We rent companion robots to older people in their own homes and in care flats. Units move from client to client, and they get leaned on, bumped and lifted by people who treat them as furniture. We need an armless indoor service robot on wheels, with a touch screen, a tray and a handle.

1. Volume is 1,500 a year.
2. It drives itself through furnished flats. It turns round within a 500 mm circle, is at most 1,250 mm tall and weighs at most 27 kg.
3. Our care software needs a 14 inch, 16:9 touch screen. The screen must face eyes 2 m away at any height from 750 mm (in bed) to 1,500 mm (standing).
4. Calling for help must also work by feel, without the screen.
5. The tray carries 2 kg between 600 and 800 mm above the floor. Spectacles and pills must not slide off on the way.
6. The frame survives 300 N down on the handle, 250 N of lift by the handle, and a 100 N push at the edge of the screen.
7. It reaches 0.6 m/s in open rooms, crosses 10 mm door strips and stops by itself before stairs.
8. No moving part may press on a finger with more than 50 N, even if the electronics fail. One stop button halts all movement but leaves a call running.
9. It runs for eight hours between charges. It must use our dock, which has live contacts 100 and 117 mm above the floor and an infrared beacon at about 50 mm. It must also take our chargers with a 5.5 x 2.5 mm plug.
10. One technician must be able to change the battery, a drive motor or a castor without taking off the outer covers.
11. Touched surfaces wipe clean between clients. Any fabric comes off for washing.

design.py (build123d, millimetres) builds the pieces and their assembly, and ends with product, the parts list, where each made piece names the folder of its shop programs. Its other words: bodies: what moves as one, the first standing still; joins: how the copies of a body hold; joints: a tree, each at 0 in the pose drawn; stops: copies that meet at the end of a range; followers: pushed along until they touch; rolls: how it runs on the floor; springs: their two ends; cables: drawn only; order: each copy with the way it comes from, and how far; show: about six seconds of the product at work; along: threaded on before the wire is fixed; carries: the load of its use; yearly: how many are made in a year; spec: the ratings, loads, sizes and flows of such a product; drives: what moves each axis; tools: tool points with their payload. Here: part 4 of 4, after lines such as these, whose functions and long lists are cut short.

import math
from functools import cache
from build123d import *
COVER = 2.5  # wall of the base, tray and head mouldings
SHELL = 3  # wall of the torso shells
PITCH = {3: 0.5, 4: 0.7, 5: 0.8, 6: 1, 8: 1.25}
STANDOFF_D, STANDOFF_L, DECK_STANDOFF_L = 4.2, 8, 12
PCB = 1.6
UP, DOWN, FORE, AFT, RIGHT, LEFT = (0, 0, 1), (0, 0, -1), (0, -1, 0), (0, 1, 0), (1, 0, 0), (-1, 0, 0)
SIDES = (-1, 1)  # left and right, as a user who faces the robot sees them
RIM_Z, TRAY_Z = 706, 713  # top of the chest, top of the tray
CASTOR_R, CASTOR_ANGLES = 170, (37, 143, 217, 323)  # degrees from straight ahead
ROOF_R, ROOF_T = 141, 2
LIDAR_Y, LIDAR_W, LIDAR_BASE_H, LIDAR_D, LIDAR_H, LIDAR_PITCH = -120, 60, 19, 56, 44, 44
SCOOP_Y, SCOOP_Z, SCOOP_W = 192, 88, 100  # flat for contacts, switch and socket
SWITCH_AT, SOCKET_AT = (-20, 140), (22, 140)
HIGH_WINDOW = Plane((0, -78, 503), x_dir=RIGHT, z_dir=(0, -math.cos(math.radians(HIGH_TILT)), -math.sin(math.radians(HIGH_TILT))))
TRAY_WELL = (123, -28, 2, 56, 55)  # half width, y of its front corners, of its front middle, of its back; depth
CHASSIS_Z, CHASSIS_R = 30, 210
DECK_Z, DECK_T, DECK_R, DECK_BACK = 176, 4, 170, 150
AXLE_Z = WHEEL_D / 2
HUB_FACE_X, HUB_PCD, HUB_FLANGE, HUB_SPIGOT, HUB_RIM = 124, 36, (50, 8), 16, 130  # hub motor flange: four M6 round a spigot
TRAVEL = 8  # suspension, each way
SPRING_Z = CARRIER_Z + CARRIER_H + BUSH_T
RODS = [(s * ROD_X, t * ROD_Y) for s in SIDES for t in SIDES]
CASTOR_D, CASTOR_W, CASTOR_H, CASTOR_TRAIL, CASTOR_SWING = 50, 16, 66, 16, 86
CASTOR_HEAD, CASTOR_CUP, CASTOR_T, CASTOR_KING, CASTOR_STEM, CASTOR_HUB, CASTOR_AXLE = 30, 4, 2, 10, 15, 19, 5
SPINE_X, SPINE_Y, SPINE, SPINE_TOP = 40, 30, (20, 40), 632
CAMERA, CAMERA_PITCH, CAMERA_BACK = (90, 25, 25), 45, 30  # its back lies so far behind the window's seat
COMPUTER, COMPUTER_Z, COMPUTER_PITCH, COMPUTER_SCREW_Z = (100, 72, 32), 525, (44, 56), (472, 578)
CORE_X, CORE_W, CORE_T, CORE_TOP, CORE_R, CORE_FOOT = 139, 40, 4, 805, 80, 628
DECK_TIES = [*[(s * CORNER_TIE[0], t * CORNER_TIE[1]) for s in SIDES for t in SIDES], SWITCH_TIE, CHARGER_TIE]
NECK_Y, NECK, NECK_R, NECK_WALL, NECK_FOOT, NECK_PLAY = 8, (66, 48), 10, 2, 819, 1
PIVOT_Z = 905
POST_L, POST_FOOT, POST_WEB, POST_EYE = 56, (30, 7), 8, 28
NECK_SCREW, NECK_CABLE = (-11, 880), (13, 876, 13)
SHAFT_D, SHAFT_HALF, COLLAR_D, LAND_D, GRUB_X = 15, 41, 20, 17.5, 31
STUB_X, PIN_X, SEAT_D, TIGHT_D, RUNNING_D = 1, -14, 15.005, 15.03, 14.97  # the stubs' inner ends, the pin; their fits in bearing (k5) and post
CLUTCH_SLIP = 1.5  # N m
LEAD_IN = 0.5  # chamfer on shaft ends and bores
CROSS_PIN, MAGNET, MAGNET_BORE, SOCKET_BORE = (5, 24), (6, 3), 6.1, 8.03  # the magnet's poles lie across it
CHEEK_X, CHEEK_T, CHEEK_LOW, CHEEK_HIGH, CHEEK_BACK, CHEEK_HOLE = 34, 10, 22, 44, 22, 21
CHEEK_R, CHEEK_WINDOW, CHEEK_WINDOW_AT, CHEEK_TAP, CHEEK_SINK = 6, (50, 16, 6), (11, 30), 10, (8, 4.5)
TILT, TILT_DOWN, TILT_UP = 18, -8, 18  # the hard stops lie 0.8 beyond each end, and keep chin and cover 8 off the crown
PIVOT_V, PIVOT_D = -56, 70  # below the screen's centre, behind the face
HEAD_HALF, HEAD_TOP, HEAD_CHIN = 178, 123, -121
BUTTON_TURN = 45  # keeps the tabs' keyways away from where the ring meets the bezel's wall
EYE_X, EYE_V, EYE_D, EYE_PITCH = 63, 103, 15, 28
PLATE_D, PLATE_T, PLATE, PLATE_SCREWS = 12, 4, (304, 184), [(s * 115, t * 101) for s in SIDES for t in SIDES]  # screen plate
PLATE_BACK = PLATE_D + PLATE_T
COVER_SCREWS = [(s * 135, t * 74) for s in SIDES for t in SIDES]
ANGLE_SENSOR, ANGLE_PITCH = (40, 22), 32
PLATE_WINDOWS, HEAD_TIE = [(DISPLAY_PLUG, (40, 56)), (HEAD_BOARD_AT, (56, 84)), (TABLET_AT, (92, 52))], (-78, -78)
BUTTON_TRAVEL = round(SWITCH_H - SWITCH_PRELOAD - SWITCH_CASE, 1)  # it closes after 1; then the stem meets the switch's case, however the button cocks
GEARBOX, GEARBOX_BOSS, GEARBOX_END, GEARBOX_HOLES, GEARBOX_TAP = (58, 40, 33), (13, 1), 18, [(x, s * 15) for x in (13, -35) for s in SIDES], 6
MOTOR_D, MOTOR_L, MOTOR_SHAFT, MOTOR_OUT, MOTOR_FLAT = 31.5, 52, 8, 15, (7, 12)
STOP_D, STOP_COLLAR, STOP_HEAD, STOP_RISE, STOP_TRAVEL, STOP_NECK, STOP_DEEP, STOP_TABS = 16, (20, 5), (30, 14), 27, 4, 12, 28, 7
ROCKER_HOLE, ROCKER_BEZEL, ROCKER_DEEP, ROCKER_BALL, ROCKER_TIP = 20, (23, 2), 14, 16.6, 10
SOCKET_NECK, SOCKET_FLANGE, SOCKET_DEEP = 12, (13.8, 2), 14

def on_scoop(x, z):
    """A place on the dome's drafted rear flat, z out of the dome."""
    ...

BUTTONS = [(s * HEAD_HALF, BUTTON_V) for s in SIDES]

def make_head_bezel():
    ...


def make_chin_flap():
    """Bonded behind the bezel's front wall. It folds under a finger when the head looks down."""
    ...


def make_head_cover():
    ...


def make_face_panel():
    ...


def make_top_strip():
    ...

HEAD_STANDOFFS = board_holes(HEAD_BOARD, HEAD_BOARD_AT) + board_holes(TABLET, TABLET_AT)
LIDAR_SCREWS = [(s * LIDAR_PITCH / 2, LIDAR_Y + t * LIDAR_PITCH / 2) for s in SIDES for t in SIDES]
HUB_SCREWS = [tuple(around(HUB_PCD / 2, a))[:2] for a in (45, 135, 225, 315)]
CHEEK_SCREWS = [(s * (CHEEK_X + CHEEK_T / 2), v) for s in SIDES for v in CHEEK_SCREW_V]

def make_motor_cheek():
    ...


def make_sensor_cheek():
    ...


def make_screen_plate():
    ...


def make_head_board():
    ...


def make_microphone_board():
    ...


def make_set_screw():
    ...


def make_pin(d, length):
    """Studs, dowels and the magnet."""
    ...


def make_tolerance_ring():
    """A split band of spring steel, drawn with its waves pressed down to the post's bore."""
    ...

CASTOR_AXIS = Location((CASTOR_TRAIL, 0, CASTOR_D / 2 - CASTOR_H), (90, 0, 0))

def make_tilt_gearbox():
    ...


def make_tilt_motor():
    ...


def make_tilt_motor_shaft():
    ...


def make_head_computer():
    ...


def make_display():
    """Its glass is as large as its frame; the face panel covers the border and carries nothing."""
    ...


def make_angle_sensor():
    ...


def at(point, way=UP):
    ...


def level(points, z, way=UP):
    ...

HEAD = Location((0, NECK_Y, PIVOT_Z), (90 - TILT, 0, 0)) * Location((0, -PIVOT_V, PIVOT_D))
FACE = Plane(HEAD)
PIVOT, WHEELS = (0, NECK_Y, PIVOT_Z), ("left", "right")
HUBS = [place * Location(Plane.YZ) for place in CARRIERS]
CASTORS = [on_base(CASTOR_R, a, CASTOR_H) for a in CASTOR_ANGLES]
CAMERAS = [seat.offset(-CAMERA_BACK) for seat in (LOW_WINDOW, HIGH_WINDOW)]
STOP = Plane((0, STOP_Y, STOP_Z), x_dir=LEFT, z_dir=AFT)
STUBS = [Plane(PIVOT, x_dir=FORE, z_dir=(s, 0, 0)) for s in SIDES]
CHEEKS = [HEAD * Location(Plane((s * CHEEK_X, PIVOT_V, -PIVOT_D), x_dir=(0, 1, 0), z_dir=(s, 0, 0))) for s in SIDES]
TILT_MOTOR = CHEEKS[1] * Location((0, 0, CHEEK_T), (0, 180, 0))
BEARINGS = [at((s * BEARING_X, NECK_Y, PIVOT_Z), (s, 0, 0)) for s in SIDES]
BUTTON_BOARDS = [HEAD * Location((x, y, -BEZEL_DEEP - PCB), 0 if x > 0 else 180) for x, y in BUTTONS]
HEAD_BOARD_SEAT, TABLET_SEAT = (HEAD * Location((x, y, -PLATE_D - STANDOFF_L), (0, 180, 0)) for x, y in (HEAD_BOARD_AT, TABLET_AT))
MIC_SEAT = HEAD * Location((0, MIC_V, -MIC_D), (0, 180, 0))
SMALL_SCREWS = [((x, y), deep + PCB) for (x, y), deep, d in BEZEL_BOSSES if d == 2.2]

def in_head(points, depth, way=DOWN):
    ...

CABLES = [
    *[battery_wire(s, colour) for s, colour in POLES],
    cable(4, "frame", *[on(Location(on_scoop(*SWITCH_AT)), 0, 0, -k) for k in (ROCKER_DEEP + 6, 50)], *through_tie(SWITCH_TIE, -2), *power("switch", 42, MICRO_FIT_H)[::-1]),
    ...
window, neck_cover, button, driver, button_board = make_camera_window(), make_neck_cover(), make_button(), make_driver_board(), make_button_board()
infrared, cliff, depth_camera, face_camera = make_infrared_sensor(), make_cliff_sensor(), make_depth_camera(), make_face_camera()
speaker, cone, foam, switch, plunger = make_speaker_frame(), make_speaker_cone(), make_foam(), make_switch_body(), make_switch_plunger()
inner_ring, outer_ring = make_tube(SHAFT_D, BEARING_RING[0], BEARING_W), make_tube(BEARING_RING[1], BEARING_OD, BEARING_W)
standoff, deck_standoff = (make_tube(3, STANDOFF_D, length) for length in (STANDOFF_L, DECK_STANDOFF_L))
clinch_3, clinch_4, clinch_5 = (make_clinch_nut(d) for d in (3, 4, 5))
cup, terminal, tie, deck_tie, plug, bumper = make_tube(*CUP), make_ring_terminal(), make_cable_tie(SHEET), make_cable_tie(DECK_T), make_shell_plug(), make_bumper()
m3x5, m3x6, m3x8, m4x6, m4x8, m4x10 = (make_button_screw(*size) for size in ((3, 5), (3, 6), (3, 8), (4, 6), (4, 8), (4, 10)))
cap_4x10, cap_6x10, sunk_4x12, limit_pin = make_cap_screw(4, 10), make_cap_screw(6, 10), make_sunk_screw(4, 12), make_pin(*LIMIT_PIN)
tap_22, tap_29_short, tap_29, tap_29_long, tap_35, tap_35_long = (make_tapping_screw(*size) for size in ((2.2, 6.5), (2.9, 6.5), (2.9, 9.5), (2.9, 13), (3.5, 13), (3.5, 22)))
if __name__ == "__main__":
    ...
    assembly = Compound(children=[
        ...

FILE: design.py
        Location(STUBS[1].offset(STUB_X + LEAD_IN)) * make_tolerance_ring(),  # Tolerance ring-1
        at((-SHAFT_HALF, NECK_Y, PIVOT_Z), RIGHT) * make_pin(*MAGNET),  # Angle magnet-1
        *[place * inner_ring for place in BEARINGS],  # Bearing inner ring
        *[place * outer_ring for place in BEARINGS],  # Bearing outer ring
        CHEEKS[0] * make_sensor_cheek(),  # Sensor cheek-1
        CHEEKS[0] * Location((0, 0, CHEEK_T), 90) * make_angle_sensor(),  # Angle sensor-1
        *[CHEEKS[0] * Location((0, s * ANGLE_PITCH / 2, CHEEK_T + 2)) * m3x6 for s in SIDES],  # Angle sensor screw
        CHEEKS[1] * make_motor_cheek(),  # Motor cheek-1
        TILT_MOTOR * make_tilt_gearbox(),  # Tilt gearbox-1
        TILT_MOTOR * make_tilt_motor(),  # Tilt motor-1
        Location(Plane((CHEEK_X + CHEEK_T, NECK_Y, PIVOT_Z), x_dir=FORE, z_dir=LEFT)) * make_tilt_motor_shaft(),  # Tilt motor shaft-1
        *[TILT_MOTOR * place * cap_4x10 for place in level(GEARBOX_HOLES, CHEEK_T - CHEEK_SINK[1])],  # Tilt motor screw
        at((GRUB_X, NECK_Y - MOTOR_FLAT[0] + MOTOR_SHAFT / 2 - 6, PIVOT_Z), FORE) * make_set_screw(),  # Set screw-1
        *[Location(PIVOT, turn) * neck_cover for turn in (0, 180)],  # Neck cover
        *[Location(PIVOT, turn) * at((NECK_SCREW[0], -POST_WEB / 2 - NECK_WALL, NECK_SCREW[1] - PIVOT_Z), FORE) * m3x6 for turn in (0, 180)],  # Neck screw
        HEAD * Location((0, 0, -PLATE_D)) * make_screen_plate(),  # Screen plate-1
        *[place * sunk_4x12 for place in in_head(CHEEK_SCREWS, PLATE_D, UP)],  # Cheek screw
        *[place * clinch_3 for place in in_head(COVER_SCREWS, PLATE_D, UP)],  # Cover nut
        *[place * standoff for place in in_head(HEAD_STANDOFFS, PLATE_D)],  # Head standoff
        HEAD * Location((*HEAD_TIE, -PLATE_BACK), (0, 180, 0)) * deck_tie,  # Head tie-1
        HEAD_BOARD_SEAT * make_head_board(),  # Head board-1
        TABLET_SEAT * make_head_computer(),  # Head computer-1
        *[place * m3x6 for place in in_head(HEAD_STANDOFFS, PLATE_D + STANDOFF_L + PCB)],  # Head board screw
        HEAD * make_head_bezel(),  # Head bezel-1
        *[place * tap_29_long for place in in_head(PLATE_SCREWS, PLATE_BACK)],  # Bezel screw
        HEAD * make_face_panel(),  # Face panel-1
        HEAD * make_display(),  # Display-1
        HEAD * make_top_strip(),  # Top strip-1
        HEAD * make_chin_flap(),  # Chin flap-1
        *[HEAD * Location((s * EYE_X, EYE_V)) * face_camera for s in SIDES],  # Face camera
        MIC_SEAT * make_microphone_board(),  # Microphone board-1
        *[HEAD * Location(place, BUTTON_TURN) * button for place in BUTTONS],  # Button
        *[place * button_board for place in BUTTON_BOARDS],  # Button board
        *[place * Location((0, 0, PCB)) * switch for place in BUTTON_BOARDS],  # Button switch
        *[place * Location((0, 0, PCB)) * plunger for place in BUTTON_BOARDS],  # Switch plunger
        *[in_head([place], depth)[0] * tap_22 for place, depth in SMALL_SCREWS],  # Small screw
        HEAD * make_head_cover(),  # Head cover-1
        *[place * m3x8 for place in in_head(COVER_SCREWS, PLATE_BACK + COVER)],  # Cover screw
    ])


# ================================================================ product
def all_of(name, count, first=1):
    return [f"{name}-{k}" for k in range(first, first + count)]


def made(name, material, finish):
    return {name: {"folder": name.lower().replace(" ", "_"), "material": material, "finish": finish}}


def unit(name, material, finish, grams, taps=(), **more):
    """A bought unit; each tap is its diameter, its mouth and its end."""
    threads = [{"male": False, "d": d, "pitch": PITCH[d], "from": list(a), "to": list(b)} for d, a, b in taps]
    return {"bought": name, "material": material, "finish": finish, "grams": grams, **({"threads": threads} if threads else {}), **more}


def thread(male, d, pitch, z0, z1):
    return [{"male": male, "d": d, "pitch": pitch, "from": [0, 0, z0], "to": [0, 0, z1]}]


def put(copies, way=UP, travel=30):
    return {"put": [copies] if isinstance(copies, str) else copies, "from": list(way), "travel": travel}


def group(name, first, *steps):
    return {"group": name, "steps": [{"put": [first] if isinstance(first, str) else first}, *steps]}


def joint(name, kind, on, moves, point, axis, **more):
    return {"name": name, "type": kind, "on": on, "moves": moves, "at": list(point), "axis": list(axis), **more}


TAN, WHITE, BLACK, ZINC, ALU = "#e3b583 plastic", "white plastic", "black plastic", "zinc steel", "aluminium"
S235, SHEET_ALU = "mild steel S235", "aluminium 5052-H32"
HUB_MOTOR = "brushless hub motor 165 x 44, 24 V 5 A, 5 N m, 180 rpm, with tyre, Hall sensors and 4096 count encoder"
CASTOR = "swivel castor 50 x 16, stem M8 x 15, 30 kg"
WORM_MOTOR = "5840 worm gear motor, self-locking, 24 V 0.6 A, 3.5 N m, 10 rpm, D shaft 8"
SPEAKER = "2 inch loudspeaker, 4 ohm 5 W, square frame 52"
STOP_BUTTON = "latching emergency stop button 16 mm, 2 NC 24 V 3 A, for a 3 mm panel"
ROCKER = "round rocker switch, hole 20, on-off, 10 A 250 V"
SOCKET = "panel socket for a 5.5 x 2.5 charger plug, M12, high current, 36 V 10 A"
TACTILE = "soft tactile switch 6 x 6 x 5, surface mount, 1.6 N, closes after 1.3 mm"
STANDARD = {  # every M4 to M6 screw carries a thread-locking patch, which these names leave out
    "ISO7380 M3x5": ["Infrared screw", "Cliff screw"],
    "ISO7380 M3x6": ["Beacon screw", "Base board screw", "Camera screw", "Computer screw", "Angle sensor screw", "Neck screw", "Head board screw"], "ISO7380 M3x8": ["Cover screw"],
    "ISO7380 M4x6": ["Bracket screw"], "ISO7380 M4x8": ["Hatch screw", "Band screw", "Slot screw", "Rear shell screw"],
    "ISO7380 M4x10": ["Lidar screw", "Dome screw", "Post screw"], "ISO10642 M4x12": ["Cheek screw"], "ISO7380 M5x8": ["Bridge screw", "Axle bar screw"],
    "ISO7380 M5x12": ["Pillar foot screw", "Deck screw"], "ISO7380 M5x16": ["Spine foot screw", "Core screw", "Rim foot screw"], "ISO7380 M5x25": ["Spine top screw"],
    "ISO4762 M4x10": ["Tilt motor screw"], "ISO4762 M6x10": ["Hub screw"], "ISO4026 M4x6": ["Set screw"],
    "TAPPING 2.2x6.5": ["Small screw"], "TAPPING 2.9x6.5": ["Speaker screw"], "TAPPING 2.9x9.5": ["Roof screw", "Baffle screw"], "TAPPING 2.9x13": ["Bezel screw"],
    "TAPPING 3.5x13": ["Waist screw", "Chest screw"], "TAPPING 3.5x22": ["Tray screw"],
    "CLINCH M3": ["Cover nut"], "CLINCH M4": ["Band nut", "Hatch nut", "Bracket nut", "Dome nut"], "CLINCH M5": ["Bridge nut", "Axle bar nut", "Rim foot nut"], "STANDOFF M3x8": ["Head standoff"], "STANDOFF M3x12": ["Base standoff"],
    "STUD M3x10": ["Strip stud"], "ISO4032 M3": ["Strip nut", "Terminal nut"], "ISO7040 M8": ["Castor nut"], "MAGNET 6x3": ["Angle magnet"],
    "BEARING 6802": ["Bearing inner ring", "Bearing outer ring"]}
OUT, IN = tuple(FACE.z_dir), tuple(-FACE.z_dir)
SCOOP_OUT, SCOOP_IN = tuple(on_scoop(0, SCOOP_Z).z_dir), tuple(-on_scoop(0, SCOOP_Z).z_dir)
TRIP = 400
TRAY_POINT = [0, (TRAY_WELL[2] + TRAY_WELL[3]) / 2, TRAY_Z - TRAY_WELL[4]]


def wheel_steps(k, outward):
    """One hub motor on its carrier, with the two pillars that guide it."""
    inward, bushes = [-v for v in outward], all_of("Bush", 4, 4 * k - 3)
    return [group(f"wheel {k}", f"Wheel carrier-{k}", put(all_of("Axle bar nut", 2, 2 * k - 1), AFT, 10), put(all_of("Axle bar nut", 2, 2 * k + 3), FORE, 10),
                  put(bushes[::2], DOWN, 10), put(bushes[1::2], UP, 10),
                  put([f"Hub stator-{k}", f"Hub rotor-{k}", f"Tyre-{k}"], outward), put(all_of("Hub screw", 4, 4 * k - 3), inward), put(all_of("Pillar", 2, 2 * k - 1), UP, 120)),
            put(f"@wheel {k}", UP, 60)]


def castor_steps(k):
    return [group(f"castor {k}", f"Castor bridge-{k}", put(f"Infrared sensor-{k}", DOWN), put(f"Infrared screw-{k}", DOWN),
                  put([f"Castor head-{k}", f"Castor fork-{k}", f"Castor wheel-{k}"], DOWN, 40), put(f"Castor nut-{k}")), put(f"@castor {k}", DOWN, 70)]


def camera_steps(k, bracket):
    seat = CAMERAS[k - 1]
    return [group(f"camera {k}", bracket, put(f"Depth camera-{k}", seat.z_dir), put(all_of("Camera screw", 2, 2 * k - 1), -seat.z_dir, 10)), put(f"@camera {k}", FORE)]


def drive(to, run, trail, seconds):
    """The robot rolls to a place; its castors swing to trail that way from +x, and have then run so far."""
    castors = {name: value for k, a in enumerate(CASTOR_ANGLES, 1) for name, value in ((f"swivel {k}", trail - a), (f"castor {k}", round(360 * run / (math.pi * CASTOR_D))))}
    return {"move": {"roll": to, **castors}, "seconds": seconds}


product = {
    "name": "Eldercare companion robot",
    "yearly": 1500,
    "pieces": {
        **made("Band", "ABS", TAN), **made("Dome", "ABS", WHITE), **made("Sonar bezel", "ABS", WHITE), **made("Slot roof", SHEET_ALU, "white paint"),
        **made("Front shell", "ABS", WHITE), **made("Rear shell", "ABS", WHITE), **made("Tray", "ABS", TAN), **made("Handle liner", "ABS", TAN),
        **made("Grille frame", "ABS", BLACK), **made("Grille cloth", "fabric", "#8a6246 fabric"), **made("Camera window", "acrylic", BLACK),
        **made("Speaker baffle", "ABS", BLACK), **made("Speaker box", "ABS", BLACK), **made("Neck cover", "ABS", "#e6d5c0 plastic"),
        **made("Head bezel", "ABS", TAN), **made("Head cover", "ABS", TAN), **made("Face panel", "acrylic", "#b0adb0 plastic"), **made("Top strip", "PC", "#2b3038 plastic"),
        **made("Button", "ABS", "#e2613f plastic"), **made("Chin flap", "TPE", TAN),
        **made("Chassis plate", S235, ZINC), **made("Battery hatch", S235, ZINC), **made("Beacon bracket", S235, ZINC), **made("Cross beam", "aluminium 6061-T6", ALU),
        **made("Castor bridge", S235, ZINC), **made("Wheel carrier", S235, ZINC), **made("Axle bar", S235, ZINC), **made("Pillar", "stainless steel 303", "stainless steel"),
        **made("Spring", "spring steel", "spring steel"), **made("Battery bracket", SHEET_ALU, ALU), **made("Deck", SHEET_ALU, ALU), **made("Spine", "aluminium 6063-T6", ALU),
        **made("Low camera bracket", S235, ZINC), **made("High camera bracket", S235, ZINC), **made("Computer plate", SHEET_ALU, ALU), **made("Chest plate", SHEET_ALU, ALU),
        **made("Handle core", S235, ZINC), **made("Neck post", "aluminium 6063-T6", ALU), **made("Sensor stub", "stainless steel 303", "stainless steel"),
        **made("Drive stub", "stainless steel 303", "stainless steel"), **made("Motor cheek", "aluminium 6061-T6", ALU), **made("Sensor cheek", "aluminium 6061-T6", ALU),
        **made("Screen plate", "aluminium 6061-T6", ALU), **made("Charging strip", "brass C260", "nickel"),
        **made("Power board", "FR4", "green plastic"), **made("Driver board", "FR4", "green plastic"), **made("Head board", "FR4", "green plastic"),
        **made("Microphone board", "FR4", "green plastic"), **made("Button board", "FR4", "green plastic"),
        **{name: {"bought": size} for size, names in STANDARD.items() for name in names},
        "Hub stator": unit(HUB_MOTOR, "steel", "steel", 1200, [(6, (x, y, 0), (x, y, HUB_FLANGE[1])) for x, y in HUB_SCREWS]),
        "Hub rotor": unit(HUB_MOTOR, "aluminium", "dark grey paint", 700),
        "Tyre": unit(HUB_MOTOR, "rubber", "black rubber", 300),
        "Castor head": unit(CASTOR, ZINC, ZINC, 28, threads=thread(True, 8, 1.25, 0, CASTOR_STEM)),
        "Castor fork": unit(CASTOR, ZINC, ZINC, 38),
        "Castor wheel": unit(CASTOR, "rubber", "#3a3a3a rubber", 29),
        "Bush": unit("flanged plain bush 10 x 12 x 7, flange 18, plastic", "filled pa6 with solid lubricant", "dark grey plastic", 0.56),
        "Stop sleeve": unit("nylon spacer sleeve 10.4 x 13.5 x 45", "pa6", WHITE, 3),
        "Grommet": unit("nylon snap bushing for a 35 mm hole, bore 32, 4 mm panel", "pa6", BLACK, 2, flexible=True),
        "Cross pin": unit("slotted spring pin ISO 8752 5 x 24, heavy duty, 17.54 kN", "spring steel", "oiled spring steel", 2.2),
        "Core pin": unit("slotted spring pin ISO 8752 4 x 16, heavy duty, 11.24 kN", "spring steel", "oiled spring steel", 0.9),
        "Tolerance ring": unit(f"tolerance ring 15 x 8 for a 13.5 seat, light duty, slips at {CLUTCH_SLIP} N m", "stainless spring steel 301", "stainless steel", 0.6),
        "Limit pin": unit("hardened dowel pin 4 m6 x 20, steel, ISO 8734", "hardened steel, 60 HRC", "ground steel", 1.97),
        "Crown bumper": unit("stick-on polyurethane bumper 20 x 10, 70 Shore A", "polyurethane rubber", "black rubber", 2.5),
        "Rim foot": unit("screw-on nylon glide 22 x 18, with a sunk hole for an M5 screw", "pa6", BLACK, 6.6),
        "Peg cup": unit("rubber cup for a 3 mm grille peg, 5.5 x 6", "rubber", "black rubber", 0.13),
        "Cable tie": unit("nylon cable tie 3.6 on a push-mount stand-off, for a 4.8 hole", "pa66", "natural white nylon", 1, flexible=True),
        **{name: unit("nylon cable tie 3.6 on a push-mount stand-off, for a 4.8 hole in a 4 mm panel", "pa66", "natural white nylon", 1, flexible=True) for name in ("Deck tie", "Head tie")},
        "Shell plug": unit("latching wire-to-wire connector pair, 8 ways, pitch 3, 5 A, snaps into a 3 mm panel", "pa66", BLACK, 4),
        "Ring terminal": unit("bare ring terminal 1 mm2, M3", "tinned copper", "tin", 0.5),
        "Battery foam": unit("self-adhesive EPDM foam tape 14 x 6, 140 long", "foam", "black foam", 1.5),
        "Battery": unit("LiFePO4 battery pack 25.6 V 15 Ah, 30 A, with protection board, thermistor and XT60 lead, 160 x 140 x 75", "ABS", "blue plastic", 3000),
        "Navigation computer": unit("navigation computer 12 V 15 W, with heat sink and fan, 100 x 72 x 32", "aluminium", "dark grey paint", 260,
                                    [(3, (s * COMPUTER_PITCH[0] / 2, t * COMPUTER_PITCH[1] / 2, 0), (s * COMPUTER_PITCH[0] / 2, t * COMPUTER_PITCH[1] / 2, 6)) for s in SIDES for t in SIDES]),
        "Head computer": unit("Android single-board computer 12 V 8 W, with heat sink, WiFi and 4G, 120 x 80", "FR4", "dark green plastic", 130),
        "Display": unit("14 inch touch display 1920 x 1080, 12 V 5 W, with cover glass and four mounting ears", "LCD in a steel frame", "#4fa8ff plastic", 560),
        "Face camera": unit("USB camera module 5 V 1 W, 34 x 14, lens 15", "ABS", BLACK, 5),
        "Depth camera": unit("USB depth camera 5 V 2.5 W, 90 x 25 x 25", "aluminium", "black paint", 75, [(3, (s * CAMERA_PITCH / 2, 0, 0), (s * CAMERA_PITCH / 2, 0, 6)) for s in SIDES]),
        "Lidar": unit("360 degree lidar 5 V 2 W, enclosed, 60 x 60 x 44", "PC", BLACK, 170, [(4, (x, y - LIDAR_Y, 0), (x, y - LIDAR_Y, 8)) for x, y in LIDAR_SCREWS]),
        "Sonar": unit("ultrasonic range sensor 5 V 15 mA, twin transducer", "aluminium", "#2e2e2e paint", 9),
        "Infrared sensor": unit("infrared obstacle and dock beacon sensor 5 V 30 mA, open collector", "ABS", BLACK, 6),
        "Cliff sensor": unit("infrared cliff sensor 5 V 20 mA, open collector, conducts while it sees floor", "ABS", BLACK, 5),
        "Presence sensor": unit("infrared presence sensor 5 V 1 mA, open collector, 13 x 14", "ABS", "#b9a999 plastic", 2),
        "Angle sensor": unit("absolute magnetic angle sensor 12 bit, 3.3 V 7 mA, flanged", "ABS", BLACK, 6),
        "Tilt gearbox": unit(WORM_MOTOR, "zinc alloy", "zinc alloy", 230, [(4, (x, y, 0), (x, y, -GEARBOX_TAP)) for x, y in GEARBOX_HOLES]),
        "Tilt motor": unit(WORM_MOTOR, "nickel steel", "nickel", 160),
        "Tilt motor shaft": unit(WORM_MOTOR, "steel", "steel", 18.7),
        "Speaker": unit(SPEAKER, ZINC, ZINC, 104),
        "Speaker cone": unit(SPEAKER, "paper", "black paper", 1.4, flexible=True),
        "Stop button": unit(STOP_BUTTON, "pa6", BLACK, 9, threads=thread(True, STOP_D, 1, -STOP_NECK, -0.5)),
        "Stop mushroom": unit(STOP_BUTTON, "pa6", "red plastic", 6),
        "Stop ring nut": unit(STOP_BUTTON, "pa6", "grey plastic", 1.5, threads=thread(False, STOP_D, 1, -SHELL - 4, -SHELL)),
        "Power switch": unit(ROCKER, "pa6", BLACK, 4.1),
        "Power rocker": unit(ROCKER, "pc", BLACK, 1.6),
        "Charging socket": unit(SOCKET, "pa6, glass-filled", BLACK, 2.6, threads=thread(True, SOCKET_NECK, 1, -SOCKET_DEEP, 0)),
        "Socket nut": unit(SOCKET, "brass, nickel-plated", "nickel", 2.1, threads=thread(False, SOCKET_NECK, 1, 0, 4.3)),
        "Button switch": unit(TACTILE, "pa6", BLACK, 0.25),
        "Switch plunger": unit(TACTILE, "pom", "grey plastic", 0.03)},

    "bodies": {
        "frame": ["Chassis plate-1"],
        "axle": [copy for name, count in (("Wheel carrier", 2), ("Axle bar", 2), ("Axle bar nut", 8), ("Axle bar screw", 8), ("Hub stator", 2), ("Hub screw", 8), ("Bush", 8), ("Stop sleeve", 4))
                 for copy in all_of(name, count)],
        **{f"{side} wheel": [f"Hub rotor-{k}", f"Tyre-{k}"] for k, side in enumerate(WHEELS, 1)},
        **{f"fork {k}": [f"Castor fork-{k}"] for k in range(1, 5)},
        **{f"castor {k}": [f"Castor wheel-{k}"] for k in range(1, 5)},
        "head": ["Screen plate-1", "Motor cheek-1", "Sensor cheek-1", "Tilt gearbox-1", "Tilt motor-1", "Angle sensor-1", "Head bezel-1", "Head cover-1", "Face panel-1", "Display-1",
                 "Top strip-1", "Chin flap-1", "Head board-1", "Head computer-1", "Microphone board-1", "Head tie-1",
                 *[copy for name, count in (("Bearing outer ring", 2), ("Angle sensor screw", 2), ("Tilt motor screw", 4), ("Cheek screw", 4), ("Cover nut", 4), ("Head standoff", 8),
                                            ("Head board screw", 8), ("Bezel screw", 4), ("Face camera", 2), ("Button board", 2), ("Button switch", 2),
                                            ("Small screw", 14), ("Cover screw", 4)) for copy in all_of(name, count)]],
        **{f"{side} button": [f"Button-{k}"] for k, side in enumerate(WHEELS, 1)},
        **{f"{side} plunger": [f"Switch plunger-{k}"] for k, side in enumerate(WHEELS, 1)},
        "mushroom": ["Stop mushroom-1"],
        "rocker": ["Power rocker-1"]},
    "joins": [
        # clinch nuts and standoffs: the sheet flows into a groove round their shanks
        *[[copy, plate, "press"] for name, count, plate in (("Bridge nut", 8, "Chassis plate-1"), ("Rim foot nut", 3, "Chassis plate-1"), ("Band nut", 7, "Chassis plate-1"), ("Hatch nut", 8, "Chassis plate-1"),
                                                            ("Bracket nut", 4, "Battery hatch-1"), ("Base standoff", 14, "Deck-1"), ("Dome nut", 4, "Deck-1"),
                                                            ("Cover nut", 4, "Screen plate-1"), ("Head standoff", 8, "Screen plate-1"))
          for copy in all_of(name, count)],
        *[[f"Axle bar nut-{k + 1}", f"Wheel carrier-{k // 2 % 2 + 1}", "press"] for k in range(8)],
        *[[f"Bush-{k + 1}", f"Wheel carrier-{k // 4 + 1}", "press"] for k in range(8)],
        *[[f"Strip stud-{k + 1}", f"Charging strip-{k // 2 + 1}", "press"] for k in range(4)],
        *[[f"Stop sleeve-{k}", f"Bush-{2 * k}", "rests"] for k in range(1, 5)],
        *[[pin, onto, "press"] for pin in all_of("Core pin", 4) for onto in ("Handle core-1", "Cross beam-1")],
        ["Bearing inner ring-1", "Sensor stub-1", "press"], ["Bearing inner ring-2", "Drive stub-1", "press"],
        ["Sensor stub-1", "Neck post-1", "press"], ["Cross pin-1", "Neck post-1", "press"], ["Cross pin-1", "Sensor stub-1", "press"], ["Angle magnet-1", "Sensor stub-1", "glue"],
        ["Tolerance ring-1", "Drive stub-1", "press"], ["Tolerance ring-1", "Neck post-1", "press"],  # a clutch: the stub slips in it, which guards fingers and worm, and lets a hand push the head off
        *[[copy, "Neck post-1", "press"] for copy in all_of("Limit pin", 2)],
        *[[copy, "Computer plate-1", "snap"] for copy in all_of("Cable tie", 2)], ["Head tie-1", "Screen plate-1", "snap"],
        *[[copy, "Deck-1", "snap"] for copy in all_of("Deck tie", len(DECK_TIES))], *[[copy, "Chest plate-1", "snap"] for copy in all_of("Shell plug", 2)],
        ["Rear shell-1", "Front shell-1", "snap"],
        *[[cup, onto, kind] for cup in all_of("Peg cup", 6) for onto, kind in (("Front shell-1", "glue"), ("Grille frame-1", "press"))],
        ["Grommet-1", "Deck-1", "snap"], ["Power switch-1", "Dome-1", "snap"], ["Sonar bezel-1", "Dome-1", "glue"], ["Sonar-1", "Sonar bezel-1", "glue"],
        ["Handle liner-1", "Tray-1", "glue"], ["Presence sensor-1", "Front shell-1", "glue"], ["Speaker box-1", "Speaker baffle-1", "weld"],
        ["Grille cloth-1", "Grille frame-1", "glue"],
        ["Face panel-1", "Head bezel-1", "glue"], ["Top strip-1", "Head bezel-1", "glue"], ["Chin flap-1", "Head bezel-1", "glue"],
        *[[f"{name}-{k}", onto, "glue"] for k in (1, 2) for name, onto in (("Camera window", "Front shell-1"), ("Battery foam", "Battery-1"), ("Crown bumper", "Handle core-1"))],
        *[[f"Button switch-{k}", f"Button board-{k}", "solder"] for k in (1, 2)]],
    "joints": [
        joint("suspension", "slide", "frame", "axle", (0, 0, AXLE_Z), UP, range=[-TRAVEL, TRAVEL]),
        *[joint(f"{side} wheel", "hinge", "axle", f"{side} wheel", place.position, RIGHT) for side, place in zip(WHEELS, HUBS)],
        *[joint(f"swivel {k}", "hinge", "frame", f"fork {k}", place.position, UP) for k, place in enumerate(CASTORS, 1)],
        *[joint(f"castor {k}", "hinge", f"fork {k}", f"castor {k}", (place * CASTOR_AXIS).position, Plane(place * CASTOR_AXIS).z_dir) for k, place in enumerate(CASTORS, 1)],
        joint("tilt", "hinge", "frame", "head", PIVOT, LEFT, range=[TILT_DOWN - TILT, TILT_UP - TILT]),
        *[joint(f"{side} button", "slide", "head", f"{side} button", FACE.from_local_coords(place), IN, range=[0, BUTTON_TRAVEL], holds_by="hand") for side, place in zip(WHEELS, BUTTONS)],
        *[joint(f"{side} plunger", "slide", "head", f"{side} plunger", FACE.from_local_coords(place), IN, range=[0, BUTTON_TRAVEL], holds_by="hand") for side, place in zip(WHEELS, BUTTONS)],
        joint("stop", "slide", "frame", "mushroom", STOP.origin, FORE, range=[0, STOP_TRAVEL], holds_by=["Stop mushroom-1", "Stop button-1"]),
        joint("power", "hinge", "frame", "rocker", on_scoop(*SWITCH_AT).origin, RIGHT, range=[0, 2 * ROCKER_TIP], holds_by=["Power rocker-1", "Power switch-1"])],
    "stops": [
        {"joint": "suspension", "at": -TRAVEL, "between": ["Bush-1", "Chassis plate-1"]}, {"joint": "suspension", "at": TRAVEL, "between": ["Stop sleeve-1", "Deck-1"]},
        *[{"joint": f"{side} button", "at": end, "between": [f"Button-{k}", stop]} for k, side in enumerate(WHEELS, 1)
          for end, stop in ((0, "Head bezel-1"), (BUTTON_TRAVEL, f"Button switch-{k}"))]],
    "followers": [{"joint": f"{side} plunger", "between": [f"Switch plunger-{k}", f"Button-{k}"], "toward": -1} for k, side in enumerate(WHEELS, 1)],
    "springs": [{"copy": f"Spring-{k}", "from": ["axle", [x, y, SPRING_Z]], "to": ["frame", [x, y, DECK_Z]]} for k, (x, y) in enumerate(RODS, 1)],
    "drives": [
        *[{"joint": f"{side} wheel", "by": [f"Hub stator-{k}", f"Hub rotor-{k}"], "rated": 5, "peak": 10, "speed": 1080} for k, side in enumerate(WHEELS, 1)],
        {"joint": "tilt", "by": ["Tilt gearbox-1", "Tilt motor shaft-1"], "rated": 0.8 * CLUTCH_SLIP, "peak": CLUTCH_SLIP, "speed": 48}],  # the clutch sets both
    "rolls": {"along": list(FORE), "wheels": [[f"{side} wheel", f"Tyre-{k}"] for k, side in enumerate(WHEELS, 1)]},
    "tools": [{"on": "Tray-1", "at": TRAY_POINT, "payload_kg": 2}],
    "carries": [{"on": ["Tray-1"], "newtons": 20}],
    # Rails, all from the 25.6 V battery (its own lead of two 4 mm2 wires, XT60, 25 A fuse on the power board):
    #   DRIVE             25.6 V, 21 A peak, through two 30 A relays in series. Each coil runs through one contact of the stop button (four cores down the spine) and one output of the
    #                     controller, which reads the link between them and so finds a welded contact. From that link a third, small relay on the second channel charges the
    #                     drivers' capacitors through a PTC, before the second closes: either channel alone, or the controller, takes all power off the motors
    #   DRIVE_L, DRIVE_R  25.6 V, 10 A peak each, from DRIVE by a 10 A fuse and two 1.5 mm2 wires each
    #   TILT              25.6 V, 1.2 A peak, from DRIVE by a 2 A fuse, so the stop button cuts it too; in the head cable
    #   +24V              25.6 V, 2.5 A, by a 5 A fuse and the power switch (its own lead); feeds the converters, the head board by the head cable, and the drivers' logic by their CAN leads
    #   +12V              3 A converters: on the power board for the navigation computer and its fan, on the head board for the head computer and display; on each driver, for its gates
    #   +5V, +3V3         converters on the power, driver and head boards: sensors, encoders, amplifier, controllers
    #   SOCKET, DOCK      29.2 V, 5 A inputs, each with its own 10 A fuse in clips, ideal diode and sense: the strips stay dead on the plug-in charger, and the robot doesn't drive off on its cord
    # Two sockets take the same plug only if they have the same job. JST PH carries 5 V at most.
    # Tilt motor: bridge on the head board, two wires; its worm holds the head without power. The board reads the motor's current, and backs off at 0.5 N m more than the head's weight
    #   asks: 16 N at the crown. Without that, the clutch slips at 30 N behind the neck and 45 N under the chin.
    # Angle sensor, two buttons: a lead each to the head board. Two speakers, presence sensor: to a plug in the chest plate, and one lead on to the head board.
    # Infrared and cliff sensors: four corner leads with two jumpers each, and one to the rear. Sonar: a lead to the power board. The robot drives 0.7 m/s where the upper depth camera
    #   sees floor ahead, and elsewhere 0.3, from which it stops in 29 mm; at any angle to an edge a cliff sensor leads the wheels by 53 or more. Near walls and furniture it drives 0.2.
    # Lidar, two depth cameras: USB to the navigation computer. Ethernet from there to the head computer, which takes the display, two cameras and the microphones by a lead each.
    "cables": CABLES,
    "order": [
        {"put": ["Chassis plate-1"]}, put(all_of("Band nut", 7), DOWN, 10), put(all_of("Bridge nut", 8) + all_of("Hatch nut", 8) + all_of("Rim foot nut", 3), UP, 10),
        group("beacon", "Beacon bracket-1", put("Infrared sensor-5", DOWN), put("Infrared screw-5", DOWN, 15)), put("@beacon"),
        put(all_of("Cliff sensor", 8)), put(all_of("Cliff screw", 16) + all_of("Beacon screw", 2)),
        *wheel_steps(1, LEFT), *wheel_steps(2, RIGHT), put(all_of("Pillar", 4, 5)), put(all_of("Pillar foot screw", 8), DOWN, 15),
        put(all_of("Stop sleeve", 4), UP, 60), put(all_of("Spring", 4), UP, 60),
        group("deck", "Deck-1", put(all_of("Dome nut", 4), DOWN, 10), put(["Grommet-1", *all_of("Base standoff", 14)]), put(["Lidar-1", *all_of("Spine", 2)]),
              put(all_of("Lidar screw", 4) + all_of("Spine foot screw", 4), DOWN, 20), put(["Power board-1", *all_of("Driver board", 2)], DOWN),
              put(all_of("Base board screw", 14) + all_of("Deck tie", len(DECK_TIES)), DOWN, 15)),
        put("@deck"), put(all_of("Deck screw", 8)),
        # the springs now hold both carriers level on the chassis plate, and the bars are tightened as the pillars place them
        put(all_of("Axle bar", 2), RIGHT, 2 * CHASSIS_R), put(all_of("Axle bar screw", 4), FORE, 15), put(all_of("Axle bar screw", 4, 5), AFT, 15),
        *[step for k in range(1, 5) for step in castor_steps(k)], put(all_of("Bridge screw", 8), DOWN, 15),
        put(all_of("Rim foot", 3), DOWN), put(all_of("Rim foot screw", 3), DOWN, 25),
        put("Band-1", UP, SPINE_TOP), put(all_of("Band screw", 7), UP, 90),
        group("dome", "Dome-1", put("Sonar bezel-1", FORE), put("Sonar-1", AFT),
              *[step for k in (1, 2) for step in (group(f"strip {k}", f"Charging strip-{k}", put(all_of("Strip stud", 2, 2 * k - 1), SCOOP_OUT, 12)), put(f"@strip {k}", SCOOP_OUT))],
              put(all_of("Strip nut", 4), SCOOP_IN, 10), put(all_of("Ring terminal", 2), SCOOP_IN, 10), put(all_of("Terminal nut", 2), SCOOP_IN, 10),
              put(["Power switch-1", "Power rocker-1"], SCOOP_OUT), put("Charging socket-1", SCOOP_OUT), put("Socket nut-1", SCOOP_IN)),
        put("@dome", UP, SPINE_TOP), put(all_of("Dome screw", 4), UP, 50), put("Slot roof-1", FORE, ROOF_R), put(all_of("Roof screw", 4)),
        *camera_steps(1, "Low camera bracket-1"), *camera_steps(2, "High camera bracket-1"), put(all_of("Slot screw", 4), FORE, 10),
        group("computer", "Computer plate-1", put("Navigation computer-1", AFT), put(all_of("Computer screw", 4) + all_of("Cable tie", 2), FORE, 10)),
        put("@computer", AFT, 40), put(all_of("Slot screw", 4, 5), AFT, 10),
        put("Cross beam-1"), put("Chest plate-1"), put(all_of("Spine top screw", 4) + all_of("Shell plug", 2)), put("Tray-1"), put(all_of("Tray screw", 4), DOWN, 25), put("Handle liner-1"),
        # stubs and bearings are pressed on the bench, each by its own end face or inner ring; the cheeks then slide on by hand
        group("post", "Neck post-1", put("Limit pin-1", LEFT, 15), put("Limit pin-2", RIGHT, 15), put("Sensor stub-1", LEFT), put("Cross pin-1", FORE),
              group("clutch", "Drive stub-1", put("Tolerance ring-1", LEFT, 10)), put("@clutch", RIGHT),
              put(["Bearing outer ring-1", "Bearing inner ring-1"], LEFT, 10), put(["Bearing outer ring-2", "Bearing inner ring-2"], RIGHT, 10), put("Angle magnet-1", LEFT)),
        group("handle", "Handle core-1", put("@post"), put(all_of("Post screw", 4), DOWN, 15), put(all_of("Crown bumper", 2))),
        put("@handle", UP, 200), *[put(all_of(name, 2, first), way, 20) for name in ("Core pin", "Core screw") for first, way in ((1, LEFT), (3, RIGHT))],
        # the gearbox is screwed on last, past the post, when its boss is in the cheek and its shaft in the stub
        put("Motor cheek-1", RIGHT), put(["Tilt gearbox-1", "Tilt motor-1", "Tilt motor shaft-1"], RIGHT), put("Set screw-1", FORE, 15), put(all_of("Tilt motor screw", 4), LEFT, 15),
        put("Neck cover-1", FORE), put("Neck cover-2", AFT), put("Neck screw-1", FORE), put("Neck screw-2", AFT),
        group("sensor cheek", "Sensor cheek-1", put("Angle sensor-1", LEFT), put(all_of("Angle sensor screw", 2), LEFT, 15)), put("@sensor cheek", LEFT),
        group("screen plate", "Screen plate-1", put(all_of("Cover nut", 4) + all_of("Head standoff", 8), OUT, 12), put(["Head board-1", "Head computer-1", "Head tie-1"], IN),
              put(all_of("Head board screw", 8), IN, 15)),
        put("@screen plate", OUT, 60), put(all_of("Cheek screw", 4), OUT, 15),
        group("front", "Front shell-1", put("Camera window-1", FORE), put("Camera window-2", HIGH_WINDOW.z_dir), put("Presence sensor-1", FORE), put(all_of("Peg cup", 6), AFT),
              group("speakers", "Speaker baffle-1", put("Speaker box-1", AFT), *[put([f"Speaker-{k}", f"Speaker cone-{k}"], FORE, 40) for k in (1, 2)], put(all_of("Speaker screw", 8), FORE, 10)),
              put("@speakers", AFT, 110), put(all_of("Baffle screw", 2), AFT, 15)),
        put("@front", FORE, 160), put(all_of("Waist screw", 2) + all_of("Chest screw", 2), AFT, 15),
        group("rear", "Rear shell-1", put(["Stop button-1", "Stop mushroom-1"], AFT, 45), put("Stop ring nut-1", FORE, 40)),
        put("@rear", AFT, 170), put(all_of("Rear shell screw", 4), AFT, 120),
        group("face", "Head bezel-1", put(["Face panel-1", "Top strip-1"], OUT, 20), put("Display-1", IN, 40), put(["Microphone board-1", "Chin flap-1", *all_of("Face camera", 2), *all_of("Button", 2)], IN),
              *[step for k in (1, 2) for step in (group(f"button board {k}", f"Button board-{k}", put([f"Button switch-{k}", f"Switch plunger-{k}"], OUT, 10)), put(f"@button board {k}", IN))],
              put(all_of("Small screw", 14), IN, 15)),
        put("@face", OUT, 50), put(all_of("Bezel screw", 4), IN, 15), put("Head cover-1", IN, 130), put(all_of("Cover screw", 4), IN, 90),
        group("power pack", "Battery hatch-1", put(all_of("Bracket nut", 4), DOWN, 10), put("Battery-1"), put(all_of("Battery foam", 2)),
              put("Battery bracket-1", UP, 100), put(all_of("Bracket screw", 4))),
        put("@power pack", DOWN, 120), put(all_of("Hatch screw", 8), DOWN, 15),
        group("grille", "Grille frame-1", put("Grille cloth-1", FORE)), put("@grille", FORE)],
    "show": [drive(40, 40, 90, 0.4), drive(TRIP, TRIP, 90, 1.3), {"move": {"tilt": TILT_DOWN - TILT}, "seconds": 1.2},
             {"move": {"right button": BUTTON_TRAVEL}, "seconds": 0.3}, {"move": {"right button": 0}, "seconds": 0.3}, {"move": {"tilt": TILT_UP - TILT}, "seconds": 1.2},
             drive(TRIP - 40, TRIP + 40, 270, 0.4), drive(0, 2 * TRIP, 270, 1.3)],
    "spec": {"grams": 24000,
             "size": [440, 440, 1100], "volts": 25.6, "watts": 45, "run_hours": 8,  # watts: the day's mean
             "loads": [{"on": "Handle core-1", "newtons": 300, "way": list(DOWN)},  # a user leans on the handle
                       {"on": "Handle liner-1", "newtons": 250, "way": list(UP), "at": [0, NECK_Y, CORE_TOP - 8]},  # the robot is lifted by it
                       {"on": "Head bezel-1", "newtons": 100, "way": list(IN), "at": list(FACE.from_local_coords((HEAD_HALF - 5, PIVOT_V - 10)))}]}}  # a hard push beside a button
